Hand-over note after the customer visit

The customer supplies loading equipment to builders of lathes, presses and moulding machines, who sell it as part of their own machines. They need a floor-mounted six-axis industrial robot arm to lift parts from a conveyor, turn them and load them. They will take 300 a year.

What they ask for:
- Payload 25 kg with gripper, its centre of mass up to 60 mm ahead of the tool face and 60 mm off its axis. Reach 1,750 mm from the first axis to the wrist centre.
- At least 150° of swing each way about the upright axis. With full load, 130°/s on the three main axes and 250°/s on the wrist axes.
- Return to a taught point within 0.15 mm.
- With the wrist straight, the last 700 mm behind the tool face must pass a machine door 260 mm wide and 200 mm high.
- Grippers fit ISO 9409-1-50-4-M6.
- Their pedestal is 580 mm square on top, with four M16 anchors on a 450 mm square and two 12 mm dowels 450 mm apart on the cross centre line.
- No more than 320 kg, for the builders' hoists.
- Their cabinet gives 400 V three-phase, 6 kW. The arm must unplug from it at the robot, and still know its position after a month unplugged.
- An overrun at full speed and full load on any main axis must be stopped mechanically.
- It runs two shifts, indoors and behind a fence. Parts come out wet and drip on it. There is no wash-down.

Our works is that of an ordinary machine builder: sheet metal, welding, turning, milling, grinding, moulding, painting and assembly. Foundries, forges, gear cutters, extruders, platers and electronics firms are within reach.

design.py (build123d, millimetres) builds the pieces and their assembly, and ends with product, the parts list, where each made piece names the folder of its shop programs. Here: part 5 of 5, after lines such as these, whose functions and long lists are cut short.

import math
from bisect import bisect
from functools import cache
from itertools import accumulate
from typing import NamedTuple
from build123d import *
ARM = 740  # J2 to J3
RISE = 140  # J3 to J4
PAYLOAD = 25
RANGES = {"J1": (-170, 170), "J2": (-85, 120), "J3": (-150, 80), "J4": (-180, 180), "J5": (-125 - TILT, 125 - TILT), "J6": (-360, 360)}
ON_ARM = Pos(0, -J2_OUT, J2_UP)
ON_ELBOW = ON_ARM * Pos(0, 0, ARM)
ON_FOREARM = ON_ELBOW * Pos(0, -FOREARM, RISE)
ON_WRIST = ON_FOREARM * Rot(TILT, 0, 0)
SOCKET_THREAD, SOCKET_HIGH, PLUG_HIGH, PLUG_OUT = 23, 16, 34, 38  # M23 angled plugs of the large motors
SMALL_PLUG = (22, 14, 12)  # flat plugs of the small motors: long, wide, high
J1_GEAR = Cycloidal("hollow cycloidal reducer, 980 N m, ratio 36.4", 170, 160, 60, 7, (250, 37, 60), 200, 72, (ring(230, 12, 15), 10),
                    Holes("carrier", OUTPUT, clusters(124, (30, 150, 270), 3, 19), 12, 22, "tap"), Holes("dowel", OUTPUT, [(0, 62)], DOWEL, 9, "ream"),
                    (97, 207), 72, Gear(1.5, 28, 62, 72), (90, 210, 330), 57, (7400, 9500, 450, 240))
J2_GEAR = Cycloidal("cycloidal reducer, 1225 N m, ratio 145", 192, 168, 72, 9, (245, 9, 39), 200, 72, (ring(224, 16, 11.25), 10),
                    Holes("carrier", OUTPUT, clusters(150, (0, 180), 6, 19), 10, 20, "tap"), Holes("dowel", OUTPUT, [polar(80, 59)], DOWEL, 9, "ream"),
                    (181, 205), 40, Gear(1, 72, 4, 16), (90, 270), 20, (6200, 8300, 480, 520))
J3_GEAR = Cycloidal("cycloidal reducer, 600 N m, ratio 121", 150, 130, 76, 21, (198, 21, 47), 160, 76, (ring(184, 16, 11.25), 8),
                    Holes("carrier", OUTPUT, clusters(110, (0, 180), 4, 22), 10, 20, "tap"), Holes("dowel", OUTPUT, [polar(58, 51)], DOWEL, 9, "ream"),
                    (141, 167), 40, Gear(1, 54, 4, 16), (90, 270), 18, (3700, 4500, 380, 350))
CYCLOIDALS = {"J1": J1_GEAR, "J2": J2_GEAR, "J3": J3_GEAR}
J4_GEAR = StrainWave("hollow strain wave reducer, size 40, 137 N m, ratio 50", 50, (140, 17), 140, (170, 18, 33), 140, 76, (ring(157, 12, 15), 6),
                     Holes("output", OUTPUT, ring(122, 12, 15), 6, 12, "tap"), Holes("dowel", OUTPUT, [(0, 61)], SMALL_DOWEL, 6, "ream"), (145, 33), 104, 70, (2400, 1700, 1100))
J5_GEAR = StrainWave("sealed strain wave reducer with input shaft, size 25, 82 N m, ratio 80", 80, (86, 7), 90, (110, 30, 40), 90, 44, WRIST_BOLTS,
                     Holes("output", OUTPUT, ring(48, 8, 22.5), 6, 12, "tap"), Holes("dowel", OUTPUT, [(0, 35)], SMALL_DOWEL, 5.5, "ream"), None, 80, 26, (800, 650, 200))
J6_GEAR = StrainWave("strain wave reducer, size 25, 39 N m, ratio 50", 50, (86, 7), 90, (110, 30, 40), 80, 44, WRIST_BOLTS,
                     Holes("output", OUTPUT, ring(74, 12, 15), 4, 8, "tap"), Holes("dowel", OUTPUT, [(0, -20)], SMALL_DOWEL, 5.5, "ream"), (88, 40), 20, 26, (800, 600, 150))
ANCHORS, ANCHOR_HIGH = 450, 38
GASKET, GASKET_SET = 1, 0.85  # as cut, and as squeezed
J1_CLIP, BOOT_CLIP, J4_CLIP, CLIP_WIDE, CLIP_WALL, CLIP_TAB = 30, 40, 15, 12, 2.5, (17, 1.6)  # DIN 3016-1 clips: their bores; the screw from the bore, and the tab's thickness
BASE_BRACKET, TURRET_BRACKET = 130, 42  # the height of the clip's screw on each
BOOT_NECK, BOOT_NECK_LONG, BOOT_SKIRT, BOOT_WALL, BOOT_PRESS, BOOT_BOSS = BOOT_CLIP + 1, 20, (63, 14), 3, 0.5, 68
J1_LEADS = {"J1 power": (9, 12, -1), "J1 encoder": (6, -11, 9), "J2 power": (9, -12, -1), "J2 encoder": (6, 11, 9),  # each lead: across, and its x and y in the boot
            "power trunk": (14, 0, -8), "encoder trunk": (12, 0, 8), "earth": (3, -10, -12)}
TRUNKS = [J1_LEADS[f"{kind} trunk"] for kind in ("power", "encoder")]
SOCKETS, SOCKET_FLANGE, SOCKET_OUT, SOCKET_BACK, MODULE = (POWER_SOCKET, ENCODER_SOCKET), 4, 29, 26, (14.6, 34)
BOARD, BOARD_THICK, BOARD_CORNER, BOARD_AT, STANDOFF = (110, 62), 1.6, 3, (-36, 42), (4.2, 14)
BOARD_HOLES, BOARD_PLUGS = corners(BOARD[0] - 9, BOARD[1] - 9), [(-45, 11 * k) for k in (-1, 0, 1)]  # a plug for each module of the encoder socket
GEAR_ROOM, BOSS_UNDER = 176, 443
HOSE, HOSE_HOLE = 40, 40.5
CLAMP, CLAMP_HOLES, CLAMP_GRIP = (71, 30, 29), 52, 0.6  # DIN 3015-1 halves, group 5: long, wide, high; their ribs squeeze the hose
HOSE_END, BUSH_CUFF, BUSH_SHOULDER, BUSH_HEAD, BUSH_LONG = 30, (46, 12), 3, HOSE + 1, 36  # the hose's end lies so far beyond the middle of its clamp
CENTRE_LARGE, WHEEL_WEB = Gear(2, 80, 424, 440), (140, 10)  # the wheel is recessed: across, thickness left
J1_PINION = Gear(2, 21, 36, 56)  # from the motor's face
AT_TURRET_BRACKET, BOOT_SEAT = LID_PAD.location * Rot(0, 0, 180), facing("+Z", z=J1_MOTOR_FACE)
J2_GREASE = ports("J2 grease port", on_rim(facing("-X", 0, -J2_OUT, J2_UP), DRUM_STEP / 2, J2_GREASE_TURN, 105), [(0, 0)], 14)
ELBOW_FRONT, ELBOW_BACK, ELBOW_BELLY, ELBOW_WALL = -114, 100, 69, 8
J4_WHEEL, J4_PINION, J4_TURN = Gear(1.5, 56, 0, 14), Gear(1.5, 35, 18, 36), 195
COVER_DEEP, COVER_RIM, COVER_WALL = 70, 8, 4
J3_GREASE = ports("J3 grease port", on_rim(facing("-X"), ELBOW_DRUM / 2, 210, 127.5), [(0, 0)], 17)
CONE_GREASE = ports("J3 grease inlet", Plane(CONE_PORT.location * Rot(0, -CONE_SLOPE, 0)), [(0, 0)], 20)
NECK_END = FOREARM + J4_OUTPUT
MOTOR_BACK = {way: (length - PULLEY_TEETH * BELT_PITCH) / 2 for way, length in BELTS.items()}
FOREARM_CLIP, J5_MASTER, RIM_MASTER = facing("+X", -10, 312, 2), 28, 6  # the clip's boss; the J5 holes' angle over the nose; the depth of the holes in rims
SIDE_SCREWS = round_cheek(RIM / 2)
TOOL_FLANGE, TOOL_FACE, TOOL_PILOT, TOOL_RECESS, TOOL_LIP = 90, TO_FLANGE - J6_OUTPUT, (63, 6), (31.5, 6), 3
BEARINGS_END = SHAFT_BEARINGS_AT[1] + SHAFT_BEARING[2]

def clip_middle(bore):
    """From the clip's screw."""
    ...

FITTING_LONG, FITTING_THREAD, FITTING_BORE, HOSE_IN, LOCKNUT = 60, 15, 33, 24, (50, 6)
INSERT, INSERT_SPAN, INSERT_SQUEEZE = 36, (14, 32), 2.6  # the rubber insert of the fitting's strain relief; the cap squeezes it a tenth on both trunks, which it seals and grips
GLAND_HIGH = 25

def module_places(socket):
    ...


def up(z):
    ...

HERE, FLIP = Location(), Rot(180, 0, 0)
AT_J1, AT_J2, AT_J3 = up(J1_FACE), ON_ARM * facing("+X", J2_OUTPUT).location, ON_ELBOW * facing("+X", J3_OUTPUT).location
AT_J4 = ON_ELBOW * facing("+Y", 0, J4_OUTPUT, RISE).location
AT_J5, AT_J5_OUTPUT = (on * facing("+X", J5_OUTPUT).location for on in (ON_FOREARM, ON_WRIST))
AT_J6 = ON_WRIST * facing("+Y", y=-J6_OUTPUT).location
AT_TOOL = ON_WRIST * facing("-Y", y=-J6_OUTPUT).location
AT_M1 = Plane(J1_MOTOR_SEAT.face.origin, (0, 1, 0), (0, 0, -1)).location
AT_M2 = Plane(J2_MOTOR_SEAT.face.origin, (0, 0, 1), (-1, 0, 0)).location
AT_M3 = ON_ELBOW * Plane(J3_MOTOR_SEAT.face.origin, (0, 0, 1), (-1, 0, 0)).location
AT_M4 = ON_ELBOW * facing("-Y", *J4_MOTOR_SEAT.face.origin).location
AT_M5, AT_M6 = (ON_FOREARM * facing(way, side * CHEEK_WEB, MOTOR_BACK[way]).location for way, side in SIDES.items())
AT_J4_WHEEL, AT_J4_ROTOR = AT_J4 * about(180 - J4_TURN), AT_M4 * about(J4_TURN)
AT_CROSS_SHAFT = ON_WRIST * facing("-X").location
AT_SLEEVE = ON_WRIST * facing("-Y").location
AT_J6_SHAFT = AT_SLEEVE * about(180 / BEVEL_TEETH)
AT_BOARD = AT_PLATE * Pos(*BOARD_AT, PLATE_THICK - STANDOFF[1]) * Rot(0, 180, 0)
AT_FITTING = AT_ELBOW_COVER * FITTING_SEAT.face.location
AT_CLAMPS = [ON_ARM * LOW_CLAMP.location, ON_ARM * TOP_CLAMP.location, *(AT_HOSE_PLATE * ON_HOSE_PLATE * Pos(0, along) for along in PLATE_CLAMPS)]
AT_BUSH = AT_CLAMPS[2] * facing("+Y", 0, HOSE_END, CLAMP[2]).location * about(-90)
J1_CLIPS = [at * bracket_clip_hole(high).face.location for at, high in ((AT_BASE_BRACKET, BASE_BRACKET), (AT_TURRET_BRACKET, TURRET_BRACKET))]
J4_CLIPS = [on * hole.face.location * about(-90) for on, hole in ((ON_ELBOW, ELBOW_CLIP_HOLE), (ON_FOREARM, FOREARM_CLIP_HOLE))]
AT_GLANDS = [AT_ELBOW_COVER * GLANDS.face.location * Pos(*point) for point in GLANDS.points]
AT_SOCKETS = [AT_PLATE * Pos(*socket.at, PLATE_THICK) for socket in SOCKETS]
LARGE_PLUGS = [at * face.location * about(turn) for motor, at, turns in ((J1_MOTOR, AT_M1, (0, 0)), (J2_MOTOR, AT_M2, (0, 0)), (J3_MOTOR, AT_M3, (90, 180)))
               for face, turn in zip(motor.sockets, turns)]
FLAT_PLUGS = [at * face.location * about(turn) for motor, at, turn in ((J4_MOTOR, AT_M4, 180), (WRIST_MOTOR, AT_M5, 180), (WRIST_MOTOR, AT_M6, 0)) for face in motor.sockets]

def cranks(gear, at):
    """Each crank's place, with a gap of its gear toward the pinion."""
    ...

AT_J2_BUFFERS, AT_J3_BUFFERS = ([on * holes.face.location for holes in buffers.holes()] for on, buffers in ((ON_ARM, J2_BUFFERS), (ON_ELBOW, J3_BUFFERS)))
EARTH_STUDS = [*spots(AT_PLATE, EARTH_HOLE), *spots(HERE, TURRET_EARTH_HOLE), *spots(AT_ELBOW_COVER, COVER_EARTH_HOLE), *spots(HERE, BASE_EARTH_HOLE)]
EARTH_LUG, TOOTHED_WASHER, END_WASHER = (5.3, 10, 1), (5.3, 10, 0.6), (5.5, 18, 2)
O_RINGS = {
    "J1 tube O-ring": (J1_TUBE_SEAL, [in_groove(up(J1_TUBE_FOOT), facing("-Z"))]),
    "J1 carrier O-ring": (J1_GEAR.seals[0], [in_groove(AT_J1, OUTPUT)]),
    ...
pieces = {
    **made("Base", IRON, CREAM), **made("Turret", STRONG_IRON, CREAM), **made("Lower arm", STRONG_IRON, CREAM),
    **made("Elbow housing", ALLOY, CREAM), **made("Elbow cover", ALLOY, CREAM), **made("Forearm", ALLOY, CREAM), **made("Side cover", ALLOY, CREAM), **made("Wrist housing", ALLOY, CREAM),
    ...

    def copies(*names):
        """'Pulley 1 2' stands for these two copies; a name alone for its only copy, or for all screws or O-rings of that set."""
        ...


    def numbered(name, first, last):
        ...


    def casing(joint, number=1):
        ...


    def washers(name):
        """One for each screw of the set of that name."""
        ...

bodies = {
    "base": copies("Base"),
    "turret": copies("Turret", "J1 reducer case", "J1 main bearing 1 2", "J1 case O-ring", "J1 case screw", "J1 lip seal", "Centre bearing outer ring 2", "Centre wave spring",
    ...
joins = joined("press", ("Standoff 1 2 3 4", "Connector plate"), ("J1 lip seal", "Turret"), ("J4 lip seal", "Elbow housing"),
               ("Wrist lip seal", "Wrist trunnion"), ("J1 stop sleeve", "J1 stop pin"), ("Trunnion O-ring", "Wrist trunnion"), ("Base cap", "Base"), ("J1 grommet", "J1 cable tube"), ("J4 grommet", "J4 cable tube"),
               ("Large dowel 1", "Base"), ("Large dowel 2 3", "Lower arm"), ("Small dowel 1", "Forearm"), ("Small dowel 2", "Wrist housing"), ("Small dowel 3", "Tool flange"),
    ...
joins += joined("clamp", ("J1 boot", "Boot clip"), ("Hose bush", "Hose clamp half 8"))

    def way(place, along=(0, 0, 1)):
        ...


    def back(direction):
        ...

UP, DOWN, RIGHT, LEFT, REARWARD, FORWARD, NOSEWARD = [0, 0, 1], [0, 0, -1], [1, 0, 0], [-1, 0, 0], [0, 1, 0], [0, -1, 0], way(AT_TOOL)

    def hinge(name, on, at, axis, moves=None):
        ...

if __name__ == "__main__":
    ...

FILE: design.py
    joints = [
        hinge("J1", "base", AT_J1, UP, "turret"), hinge("J2", "turret", AT_J2, RIGHT, "lower arm"), hinge("J3", "lower arm", AT_J3, RIGHT, "elbow"),
        hinge("J4", "elbow", AT_J4, FORWARD, "forearm"), hinge("J5", "forearm", AT_J5, RIGHT, "wrist"), hinge("J6", "wrist", AT_J6, NOSEWARD, "flange"),
        *[hinge(f"{joint} crank {k}", on, place * up(CYCLOIDALS[joint].long / 2), axis) for joint, on, at, axis in (("J1", "base", AT_J1, UP), ("J2", "lower arm", AT_J2, RIGHT), ("J3", "lower arm", AT_J3, RIGHT))
          for k, place in enumerate(cranks(CYCLOIDALS[joint], at), 1)],
        hinge("J1 centre gear", "turret", up(BOSS_UNDER), UP), hinge("J1 rotor", "turret", AT_M1, UP), hinge("J2 rotor", "turret", AT_M2, RIGHT), hinge("J3 rotor", "elbow", AT_M3, RIGHT),
        hinge("J4 input", "elbow", AT_J4 * up(J4_GEAR.long), FORWARD), hinge("J4 rotor", "elbow", AT_M4, FORWARD),
        hinge("J5 input", "forearm", AT_J5 * up(J5_GEAR.long), RIGHT), hinge("J5 rotor", "forearm", AT_M5, RIGHT),
        hinge("J6 input", "wrist", AT_SLEEVE * up(BEARINGS_END), NOSEWARD), hinge("cross shaft", "wrist", AT_CROSS_SHAFT * up(BEARINGS_END), LEFT), hinge("J6 rotor", "forearm", AT_M6, LEFT),
    ]

    def couple(follows, drive, ratio, *between, **more):
        return {"follows": follows, "drive": drive, **({"ratio": ratio} if ratio else {}), "between": copies(*between), **more}

    couples = [
        *[couple(f"{joint} crank {k}", joint, sense * CYCLOIDALS[joint].pins, f"{joint} crank {k}", f"{joint} reducer case", unit=True)
          for joint, sense in (("J1", 1), ("J2", -1), ("J3", 1)) for k in range(1, len(CYCLOIDALS[joint].cranks) + 1)],
        couple("J1 centre gear", "J1", -J1_GEAR.ratio, "J1 centre gear", "J1 crank 1", planet=True),
        couple("J1 rotor", "J1 centre gear", -CENTRE_LARGE.teeth / J1_PINION.teeth, "J1 pinion", "J1 wheel"),
        couple("J2 rotor", "J2", J2_GEAR.ratio, "J2 pinion", "J2 crank 1", planet=True),
        couple("J3 rotor", "J3", -J3_GEAR.ratio, "J3 pinion", "J3 crank 1", planet=True),
        couple("J4 input", "J4", -J4_GEAR.ratio, "J4 wave generator", "J4 reducer output", unit=True),
        couple("J4 rotor", "J4 input", -J4_WHEEL.teeth / J4_PINION.teeth, "J4 pinion", "J4 gear"),
        couple("J5 input", "J5", -J5_GEAR.ratio, "J5 wave generator", "J5 reducer output", unit=True),
        couple("J5 rotor", "J5 input", None, "Pulley 2", "Pulley 1", belt="J5 belt-1"),
        couple("J6 input", "J6", -J6_GEAR.ratio, "J6 wave generator", "J6 reducer output", unit=True),
        couple("cross shaft", "J6 input", -1, "Bevel gear 1", "Bevel gear 2"),
        couple("J6 rotor", "cross shaft", None, "Pulley 4", "Pulley 3", belt="J6 belt-1"),  # it also turns one to one with J5, which the controller takes out
    ]

    def drive(joint, motor, number, rated, peak, speed, **more):
        return {"joint": joint, "by": copies(f"{motor} motor stator {number}", f"{motor} motor rotor {number}"), "rated": rated, "peak": peak, "speed": speed, "brake": True, **more}

    # the lower of the reducer's rating and what the motor gives through it: 75% at J1 to J3, 62% at J4, 70% at J5 and J6, with three times the motor's torque at peak
    drives = [drive("J1", "J1", 1, 980, 2450, 170), drive("J2", "J2", 1, 1225, 3000, 150), drive("J3", "J3", 1, 600, 1500, 170),
              drive("J4", "J4", 1, 119, 357, 330), drive("J5", "Wrist", 1, 71, 178, 330), drive("J6", "Wrist", 2, 39, 98, 500, **{"with": "J5"})]

    def put(direction, travel, *names):
        return {"put": [copy for name in names for copy in ([name] if name[0] == "@" else copies(name))], "from": direction, "travel": travel}

    def in_turn(direction, travel, *names):
        return [put(direction, travel, name) for name in names]

    def unit(name, direction, travel, first, *steps):
        """Built on the bench, then put in as one."""
        return [{"group": name, "steps": [{"put": copies(*first)}, *steps]}, put(direction, travel, f"@{name}")]

    def cycloidal(joint, direction):
        parts = (f"{joint} reducer case", f"{joint} reducer carrier", f"{joint} main bearing 1 2", numbered(f"{joint} crank", 1, len(CYCLOIDALS[joint].cranks)))
        face_rings = [name for name in (f"{joint} carrier O-ring", f"{joint} hub O-ring") if name in O_RINGS]
        return [*unit(f"{joint} reducer", direction, 120, parts, put(back(direction), 60, f"{joint} case O-ring"), put(direction, 20, *face_rings)), put(direction, 90, f"{joint} case screw")]

    def wave(joint):
        return f"{joint} reducer case", f"{joint} reducer output", f"{joint} wave generator"

    def motor(joint, number=1):
        return *casing(joint, number), f"{joint} motor rotor {number}"

    def keyed(at, name):
        return put(way(at, (1, 0, 0)), 15, name)

    def buffers_on(joint, places):
        return [put(way(at), 30, f"{joint} buffer {k}") for k, at in enumerate(places, 1)]

    def earthed(k):
        return in_turn(way(EARTH_STUDS[k - 1]), 70 if k == 3 else 25, f"Earth lug {k}", f"Earth washer {k}", f"Earth screw {k}")

    def shaft_in(housing, k, at):
        """A bevel shaft with its bearings, in its housing, and the gear on its inner end."""
        out, inward = way(at), back(way(at))
        bearing = lambda n: (f"Shaft bearing inner ring {n}", f"Shaft bearing outer ring {n}")
        return [[housing], *unit(f"bevel shaft {k}", out, 80, [f"Bevel shaft {k}"], put(inward, 40, *bearing(2 * k - 1)), put(out, 40, *bearing(2 * k)), put(out, 30, f"Shaft runner {k}")),
                put(out, 30, f"Circlip {k}"), *[put(out, 30, "Wrist lip seal")] * (k == 1),
                put(inward, 30, f"Bevel shim {k}"), keyed(at, f"Bevel key {k}"), *in_turn(inward, 30, f"Bevel gear {k}", f"Bevel washer {k}", f"Bevel screw {k}"), keyed(at, f"Wrist key {2 * k + 1}")]

    def wrist_side(k, out, belt):
        """One side's motor on its plate, the pulleys, the belt and the cover."""
        pair, four = f"{2 * k - 1} {2 * k}", (4 * k - 3, 4 * k)
        return [*unit(f"wrist motor {k}", out, 150, motor("Wrist", k), put(out, 40, f"Motor plate {k}"), put(back(out), 120, numbered("Wrist motor screw", *four)), put(out, 40, f"Pulley spacer {k}"),
                      keyed((AT_M5, AT_M6)[k - 1], f"Wrist key {2 * k}"), put(UP, 15, f"Flat plug {2 * k + 1} {2 * k + 2}")),
                *in_turn(out, 40, numbered("Motor plate washer", *four), numbered("Motor plate screw", *four), f"Pulley {2 * k - 1}", belt, f"Pulley {2 * k}", f"Pulley washer {pair}", f"Pulley screw {pair}",
                         f"Side gasket {k}", f"Side cover {k}", numbered("Side cover screw", (k - 1) * len(SIDE_SCREWS) + 1, k * len(SIDE_SCREWS)))]

    order = [
        {"put": copies("Base")}, put(DOWN, 20, "Base grease plug"), put(UP, 20, "Deck plug"), put(FORWARD, 30, "Base cap"), *unit("J1 tube", UP, 200, ["J1 cable tube"], put(DOWN, 15, "J1 tube O-ring")),
        *in_turn(UP, 200, "J1 tube screw", "Large dowel 1", "J1 stop pin", "J1 stop sleeve"), put(DOWN, 30, "Stop pin screw"),
        *unit("turret", UP, 200, ["Turret"], *in_turn(DOWN, 90, "J1 lip seal", "Centre wave spring"),
              *unit("centre gear", DOWN, 100, ["J1 centre gear"], *in_turn(UP, 40, "J1 wheel", "J1 wheel screw"),
                    put(DOWN, 20, "Centre bearing inner ring 1", "Centre bearing outer ring 1"), put(UP, 20, "Centre bearing inner ring 2", "Centre bearing outer ring 2")),
              *cycloidal("J1", DOWN)),
        *in_turn(DOWN, 60, washers("J1 carrier"), "J1 carrier screw"), put(UP, 20, "J1 grommet", "Turret grease plug 1 2"), put(way(J2_GREASE.face.location), 20, "Turret grease plug 3"),
        *in_turn(UP, 80, "Turret bracket", "Bracket screw 3 4"), *earthed(2), *unit("boot", UP, 60, ["J1 boot"], put(UP, 25, "Boot clip")), put(REARWARD, 20, "Clip screw 2"),
        *unit("J1 motor", UP, 90, motor("J1"), keyed(AT_M1, "J1 key"), *in_turn(DOWN, 60, "Motor O-ring 1", "J1 pinion", "J1 pinion washer", "J1 pinion screw")), put(UP, 200, "J1 motor screw"), put(RIGHT, 20, "Angled plug 1 2"),
        *cycloidal("J2", LEFT),
        *unit("lower arm", LEFT, 80, ["Lower arm"], put(RIGHT, 30, "Large dowel 2 3"), *buffers_on("J2", AT_J2_BUFFERS)), put(LEFT, 120, "J2 hub screw"),
        *unit("J2 motor", RIGHT, 160, motor("J2"), keyed(AT_M2, "Pinion key 1"), *in_turn(LEFT, 130, "Motor O-ring 2", "J2 pinion", "Pinion screw 1")), put(RIGHT, 200, "J2 motor screw"), put(REARWARD, 20, "Angled plug 3 4"),
        *unit("elbow", RIGHT, 80, ["Elbow housing"], *cycloidal("J3", LEFT), *buffers_on("J3", AT_J3_BUFFERS), put(way(J3_GREASE.face.location), 20, "Elbow grease plug 4"),
              put(way(CONE_GREASE.face.location), 20, "Elbow grease plug 5")), put(LEFT, 120, "J3 hub screw"), put(LEFT, 40, "Arm grease plug"),
        *unit("J3 motor", RIGHT, 170, motor("J3"), keyed(AT_M3, "Pinion key 2"), *in_turn(LEFT, 130, "Motor O-ring 3", "J3 pinion", "Pinion screw 2")), put(RIGHT, 170, "J3 motor screw"), put(REARWARD, 20, "Angled plug 5 6"),
        *unit("J4 reducer", FORWARD, 130, wave("J4"), *in_turn(REARWARD, 90, "J4 case O-ring", "J4 gear", "J4 gear screw"), put(FORWARD, 15, "J4 output O-ring")), put(FORWARD, 50, "J4 case screw"),
        *in_turn(REARWARD, 130, "J4 lip seal", "Elbow grease plug 1 2 3"),
        *unit("J4 motor", REARWARD, 170, motor("J4"), keyed(AT_J4_ROTOR, "J4 key"), *in_turn(FORWARD, 40, "J4 motor O-ring", "J4 pinion", "J4 pinion washer", "J4 pinion screw"), put(UP, 15, "Flat plug 1 2")), put(REARWARD, 160, "J4 motor screw"),
        *unit("forearm", FORWARD, 180, ["Forearm"], *unit("J4 tube", REARWARD, 30, ["J4 cable tube"], put(FORWARD, 15, "J4 tube O-ring")), *in_turn(REARWARD, 160, "J4 tube screw", "Small dowel 1")), *in_turn(REARWARD, 130, "J4 grommet", "J4 harness clip 1", "Clip screw 3"),
        {"put": copies("J4 harness clip 2"), "path": [[0, -FOREARM_CLIP.origin.Y + MOTOR_BACK["-X"], 0], [120, 0, 0]]}, put(RIGHT, 120, "Clip screw 4"),
        *[{"put": [copy], "path": [[0, -30, 0], way(AT_J4, (-u, v, 0))]} for name in (washers("Forearm"), "Forearm screw") for copy, (u, v) in zip(copies(name), J4_GEAR.output_holes.points)],
        *unit("wrist", FORWARD, 170, ["Wrist housing"], put(RIGHT, 30, "Wrist grease plug 1 2 7", "Small dowel 2"), put(LEFT, 20, "Wrist grease plug 3 4 8"), put(way(ON_WRIST), 20, "Wrist grease plug 5 6")),
        *unit("J5 reducer", RIGHT, 60, wave("J5"), keyed(AT_J5, "Wrist key 1"), put(LEFT, 15, "J5 output O-ring")), put(RIGHT, 30, "J5 case screw"), put(LEFT, 150, "J5 output screw"),
        *unit("trunnion", LEFT, 100, *shaft_in("Wrist trunnion", 1, AT_CROSS_SHAFT), put(RIGHT, 50, "Trunnion O-ring")), put(LEFT, 50, "Trunnion screw"), put(LEFT, 40, "Support bearing inner ring", "Support bearing outer ring"),
        *in_turn(LEFT, 40, "Wave spring", "Bearing cap", "Bearing cap screw"),
        *unit("J6 shaft", NOSEWARD, 110, *shaft_in("Bevel sleeve", 2, AT_J6_SHAFT)), put(NOSEWARD, 50, "Sleeve screw"),
        *unit("J6 reducer", NOSEWARD, 40, wave("J6"), put(back(NOSEWARD), 20, "J6 case O-ring")), *in_turn(NOSEWARD, 60, "J6 case screw", "Generator screw", "J6 output O-ring"),
        *unit("tool flange", NOSEWARD, 30, ["Tool flange"], put(back(NOSEWARD), 15, "Small dowel 3")), put(NOSEWARD, 30, "Flange screw"),
        *wrist_side(1, RIGHT, "J5 belt"), *wrist_side(2, LEFT, "J6 belt"),
        put(REARWARD, 60, "Elbow gasket"), *unit("elbow cover", REARWARD, 70, ["Elbow cover"], put(REARWARD, 20, "Gland 1 2"), put(REARWARD, 20, "Hose fitting", "Fitting insert"), put(FORWARD, 70, "Fitting locknut"), *earthed(3)),
        put(REARWARD, 90, "Elbow cover screw"),
        *in_turn(LEFT, 90, "Hose plate", "Hose plate screw", "Hose clamp half 1 3 5 7", "Hose bush", "Hose clamp half 2 4 6 8", "Clamp screw", "Plate clamp screw"),
        *earthed(4), put(REARWARD, 20, "Plate gasket"),
        *unit("connector plate", REARWARD, 160, ["Connector plate"], *in_turn(REARWARD, 55, "Standoff 1 2 3 4", "Power socket", "Encoder socket", "Socket screw"), *earthed(1),
              *in_turn(FORWARD, 30, "Base bracket", "Bracket screw 1 2", "Battery board", "Board screw"), *in_turn(DOWN, 20, "J1 harness clip 1", "Clip screw 1")), put(REARWARD, 20, "Plate screw"),
        *in_turn(UP, 50, "Anchor bolt 1 2 3 4", "Anchor washer 1 2 3 4", "Anchor nut 1 2 3 4"),
    ]

    def via(body, place, point=(0, 0, 0), along=(0, 0, 1)):
        return [body, list((place * Pos(*point)).position), way(place, Vector(along).normalized())]

    def into_plug(body, k):
        return via(body, LARGE_PLUGS[k], (PLUG_OUT, 0, PLUG_HIGH), LEFT)

    def into_flat_plug(body, k):
        return via(body, FLAT_PLUGS[k], (SMALL_PLUG[0] / 2, 0, SMALL_PLUG[2] / 2), LEFT)

    def from_socket(k, module, v=0, along=DOWN):
        return via("base", AT_SOCKETS[k], (module_places(SOCKETS[k])[module][0], v, -SOCKET_BACK), along)

    def through_clip(body, at, bore, sense):
        return via(body, at, clip_middle(bore), (0, sense, 0))

    def bundled(lane, *middle):
        """One lead of a bundle whose middle passes these points. lane: its way from the middle at the first of them."""
        off, heading, points = Vector(lane), Vector(middle[0][2]), []
        for body, at, along in middle:
            ahead = Vector(along)
            off -= (heading + ahead) * (off.dot(ahead) / (1 + heading.dot(ahead)))
            heading = ahead
            points.append([body, list(Vector(at) + off), along])
        return points

    def j1_lead(name, colour, start, *rest):
        """From a socket to the clip on the connector plate, where the leads lie close; down through the drip loop; and up the J1 tube, through the boot."""
        across, x, y = J1_LEADS[name]
        in_base = bundled((x * 5 / 6, 0, y * 5 / 6), through_clip("base", J1_CLIPS[0], J1_CLIP, 1), via("base", HERE, (0, -52, 52), FORWARD), via("base", HERE, (0, -107, 107)), via("base", HERE, (0, 0, 256)))
        in_boot = [via("turret", BOOT_SEAT.location, (x, y, z)) for z in (BOOT_SKIRT[1], TURRET_BRACKET + BOOT_NECK_LONG / 2)]
        return cable(across, colour, start, *in_base, *in_boot, *rest)

    def in_clamp(body, k, end, along=REARWARD):
        return via(body, AT_CLAMPS[k], (0, end * CLAMP[1] / 2, CLAMP[2]), along)

    def through(body, at, trunk, *heights):
        """A trunk in its hole of the bush or the insert."""
        return [via(body, at, (*trunk[1:], z), DOWN) for z in heights]

    def from_hose(x, z):
        return via("elbow", ON_ELBOW, (x, ELBOW_BACK + GASKET_SET + COVER_DEEP - FITTING_THREAD, RISE + z), FORWARD)

    def cable(d, colour, *through):
        return {"d": d, "finish": f"{colour} rubber", "through": list(through)}

    POWER, SIGNAL = TRUNKS
    HOSE_MOUTH, SHEATH_END = FITTING_LONG - HOSE_IN, INSERT_SPAN[0] - 8  # along the fitting; the trunks keep their sheaths a little past the insert
    hose = [via("turret", AT_BUSH, along=DOWN), in_clamp("turret", 2, -1, FORWARD), via("turret", HERE, (-230, 58, 534), (-0.16, -0.16, -0.97)), via("turret", HERE, (-306, -59, 413), (-0.4, -0.92, -0.05)),
            via("turret", HERE, (-340, -201, 521), (0.03, -0.18, 0.98)), in_clamp("lower arm", 0, -1), in_clamp("lower arm", 0, 1), via("lower arm", ON_ARM, (-344, -12, ARM / 2)),
            via("lower arm", ON_ARM, (-326, -26, 575), (0.15, 0, 1)), in_clamp("lower arm", 1, -1), in_clamp("lower arm", 1, 1), via("lower arm", ON_ELBOW, (-321, 221, 72), (0, 0.98, 0.2)),
            via("elbow", ON_ELBOW, (-304, 448, 86), (0.33, 0.94, 0)), via("elbow", ON_ELBOW, (-146, 564, 100), (0.99, -0.07, 0.16)), via("elbow", ON_ELBOW, (-6, 426, 131), (0.24, -0.97, 0.1)),
            via("elbow", AT_FITTING, (0, 0, HOSE_MOUTH), DOWN)]

    def down_the_hose(trunk):
        """Through the bush, along the hose beside the other trunk, and through the insert."""
        head, cuff = through("turret", AT_BUSH, trunk, BUSH_LONG, 0)
        return [head, *bundled(Vector(cuff[1]) - Vector(hose[0][1]), *hose[:-1]), *through("elbow", AT_FITTING, trunk, HOSE_MOUTH, SHEATH_END)]

    def hose_lead(trunk, d, colour, first, *rest):
        """A lead that parts from its trunk behind the insert, and fans out through the fitting's thread."""
        body, start, _ = through("elbow", AT_FITTING, trunk, SHEATH_END)[0]
        chord = (Vector(first[1]) - Vector(start)).normalized()
        return cable(d, colour, [body, start, list(chord * 2 * chord.dot(Vector(FORWARD)) - Vector(FORWARD))], first, *rest)

    def u_turn(start, end):
        """Out of one terminal, and in a half circle back to another beside it."""
        out, span = Vector(start[2]), Vector(end[1]) - Vector(start[1])
        across = span - out * span.dot(out)
        return [start, [start[0], list(Vector(start[1]) + across / 2 + out * (max(span.dot(out), 0) + across.length / 2)), list(across.normalized())], end]

    def out_of_gland(k, x, z):
        """From the hose, round in the elbow's room, and out through its cover."""
        return [*u_turn(from_hose(x, z), via("elbow", AT_GLANDS[k], (0, 0, -14))), via("elbow", AT_GLANDS[k], (0, 0, GLAND_HIGH + 2))]

    def in_elbow(*points):
        return [via("elbow", ON_ELBOW, *point) for point in points]

    def down_the_forearm(lane):
        """Once round in the elbow, so that its cover lifts 150; then from the clip there, through the J4 tube, to the clip in the forearm."""
        return bundled(lane, from_hose(-2, -6), *in_elbow(((4, 92, 108), FORWARD), ((14, 60, 142), (0.2, 0, 1)), ((26, 88, 176), (0.25, 1, 0)), ((40, 114, 146), (0.3, 0, -1)), ((58, 86, 120), (0.4, -1, 0)),
                                                          ((70, 58, 128), (0, -1, 0.5))),
                       through_clip("elbow", J4_CLIPS[0], J4_CLIP, 1), via("elbow", ON_ELBOW, (0, -4, RISE), FORWARD), via("forearm", ON_FOREARM, (0, NECK_END - 30, 0), FORWARD),
                       through_clip("forearm", J4_CLIPS[1], J4_CLIP, -1))

    def onto_stud(body, k):
        return via(body, EARTH_STUDS[k], (EARTH_LUG[1] / 2, 0, EARTH_LUG[2]), (-0.2, 0, -1))

    # Supply, all from the controller cabinet, which holds the six servo drives, the safety relay and the stop circuit:
    #   400 V three-phase drive outputs, power socket: J1 7.5 A (22 peak), J2 9 A (23), J3 4.5 A (14), J4 2.3 A (7), J5 and J6 1.3 A (4) each, with the six drives set to draw at most 6 kW together; earth to each motor, and to studs on the connector plate, the base, the turret and the elbow cover.
    #   24 V 4 A brake supply, power socket: one output a brake, 0.9 A at J1 to J3, 0.4 A at J4 to J6, in each motor's power lead. A stop cuts the drives and this supply.
    #   5 V 1.2 A encoder supply and six RS-485 pairs, encoder socket: one shielded lead an encoder; J1, J2 and the trunk have a module each.
    #   3.6 V 0.2 mA from the battery board keeps the turn counts, also with the cabinet unplugged. Each encoder's battery pair runs in its lead, leaves the sheath at the back of the module
    #   without passing a contact, and goes on as a red tail to one of the board's three plugs: J1, J2, and J3 to J6.
    # J1 and J2 have leads of their own; those of J3 to J6 run as a power trunk and a shielded encoder trunk through the hose, and part in the elbow. No lead is broken between socket and motor.
    # The harness is made and tested on the bench, with its hose, the bush and the elbow cover on it. Its crimped contacts pass the lower arm and the boot, and click into their modules and battery plugs;
    # the modules, 34 x 15, pass the J1 tube and snap into the sockets from behind; the flat plugs pass the J4 tube.
    # Clips hold it on both sides of J1, 640 apart, and of J4, 570 apart; it is torsion cable for 360 degrees a metre. In the base it dips below the sockets, so that water drips off before it reaches them.
    # The bush and the fitting's insert seal the hose and grip the trunks at both its ends; the trunks lie in it with 40 to spare.
    cables = [
        j1_lead("J1 power", "red", from_socket(0, 1), via("turret", HERE, (50, -14, 572), (1, -0.2, 0.3)), into_plug("turret", 0)),
        j1_lead("J1 encoder", "black", from_socket(1, 0), via("turret", HERE, (26, 10, 580), (1, 0, 0.7)), via("turret", HERE, (68, 10, 630), (0.35, 0.4, 0.85)), into_plug("turret", 1)),
        j1_lead("J2 power", "red", from_socket(0, 4), via("turret", HERE, (-24, -42, 580), (0, -1, 0.3)), via("turret", HERE, (20, -92, 575), (1, -0.1, 0)), into_plug("turret", 2)),
        j1_lead("J2 encoder", "black", from_socket(1, 2), via("turret", HERE, (36, 10, 560), (1, 0, 0)), via("turret", HERE, (76, -40, 540), (0.4, -1, 0)), into_plug("turret", 3)),
        j1_lead("power trunk", "black", from_socket(0, 2), via("turret", HERE, (-14, -4, 630), (-0.35, 0.05, 1)), via("turret", HERE, (-108, 120, 794), (-0.5, 0.65, 0.55)),
                via("turret", HERE, (-182, 168, 828), (-1, 0, -0.2)), *down_the_hose(POWER)),
        j1_lead("encoder trunk", "black", from_socket(1, 1), via("turret", HERE, (-12, 12, 624), (-0.35, 0.05, 1)), via("turret", HERE, (-104, 134, 784), (-0.5, 0.65, 0.55)),
                via("turret", HERE, (-182, 182, 820), (-1, 0, -0.2)), *down_the_hose(SIGNAL)),
        cable(HOSE, "black", *hose),
        hose_lead(POWER, 8, "black", *out_of_gland(0, 9, -7), via("elbow", ON_ELBOW, (42, 232, 64), (-0.3, 0, -1)), via("elbow", ON_ELBOW, (-22, 140, 8), (-0.3, -1, -0.2)), into_plug("elbow", 4)),
        hose_lead(SIGNAL, 6, "black", *out_of_gland(1, 11, 4), via("elbow", ON_ELBOW, (92, 226, 112), (0.6, 0, -0.8)), via("elbow", ON_ELBOW, (104, 120, 80), (0, -1, -0.1)), into_plug("elbow", 5)),
        hose_lead(POWER, 6, "black", from_hose(-8, 8), *in_elbow(((-16, 66, 160), FORWARD), ((-18, 40, 186), UP), ((-20, 64, 210), REARWARD), ((-26, 88, 188), (-0.3, 0.2, -1))), into_flat_plug("elbow", 0)),
        hose_lead(SIGNAL, 6, "black", from_hose(0, 11), *in_elbow(((-4, 68, 162), FORWARD), ((-6, 42, 188), UP), ((-8, 76, 214), REARWARD), ((-20, 116, 192), (-0.4, 0.4, -0.8))), into_flat_plug("elbow", 1)),
        hose_lead(POWER, 6, "black", *down_the_forearm((-3, 0, -3)), via("forearm", ON_FOREARM, (-12, MOTOR_BACK["-X"], 35), FORWARD), into_flat_plug("forearm", 2)),
        hose_lead(SIGNAL, 6, "black", *down_the_forearm((-3, 0, 3)), via("forearm", ON_FOREARM, (-22, MOTOR_BACK["-X"], 35), (-0.2, -1, 0)), into_flat_plug("forearm", 3)),
        hose_lead(POWER, 6, "black", *down_the_forearm((3, 0, -3)), into_flat_plug("forearm", 4)),
        hose_lead(SIGNAL, 6, "black", *down_the_forearm((3, 0, 3)), into_flat_plug("forearm", 5)),
        *[cable(3, "red", *u_turn(via("base", AT_BOARD, (*plug, BOARD_THICK)), from_socket(1, module, along=UP))) for module, plug in enumerate(BOARD_PLUGS)],
        j1_lead("earth", "green", from_socket(0, 3, -12), via("turret", HERE, (-22, -35, 556), (-0.4, -1, 0)), via("turret", HERE, (-33, -61, 524), DOWN), onto_stud("turret", 1)),
        cable(3, "green", *u_turn(from_socket(0, 5, -12), onto_stud("base", 0))),
        hose_lead(POWER, 3, "green", *u_turn(from_hose(-12, 0), onto_stud("elbow", 2))),
        cable(3, "green", *u_turn(from_socket(0, 0, -12), via("base", HERE, (58, 151, 58), REARWARD)), via("base", EARTH_STUDS[3], (EARTH_LUG[1] / 2, 0, 3), (-1, 0, -0.4))),
    ]

    product = {
        "name": "Six-axis handling robot, 25 kg, 1750 mm", "yearly": 300, "pieces": pieces, "bodies": bodies, "joins": joins, "joints": joints, "couples": couples, "drives": drives,
        "tools": [{"on": "Tool flange-1", "at": list((AT_TOOL * up(TOOL_FACE)).position), "payload_kg": PAYLOAD}],
        "cables": cables, "order": order,
        "show": [{"move": {"J1": -70, "J2": 45, "J3": -5, "J5": 30, "J6": -90}, "seconds": 1.4}, {"move": {"J2": 5, "J3": -20, "J5": 60}, "seconds": 0.8},
                 {"move": {"J1": 105, "J2": 30, "J3": -35, "J4": 90, "J5": 40, "J6": 180}, "seconds": 1.8}, {"move": {"J2": 50, "J3": -50, "J4": -90, "J5": -50}, "seconds": 1},
                 {"move": {joint: 0 for joint in RANGES}, "seconds": 1.4}],
        # it is anchored to the floor and works behind a fence
        "stands": False, "mounted": copies("Base", "Anchor bolt 1 2 3 4"),
        "spec": {"grams": 250000, "volts": 400, "watts": 6000, "mates": [["Tool flange-1", "PCD 50"], ["Base-1", f"holes {ANCHORS}"]]},
    }
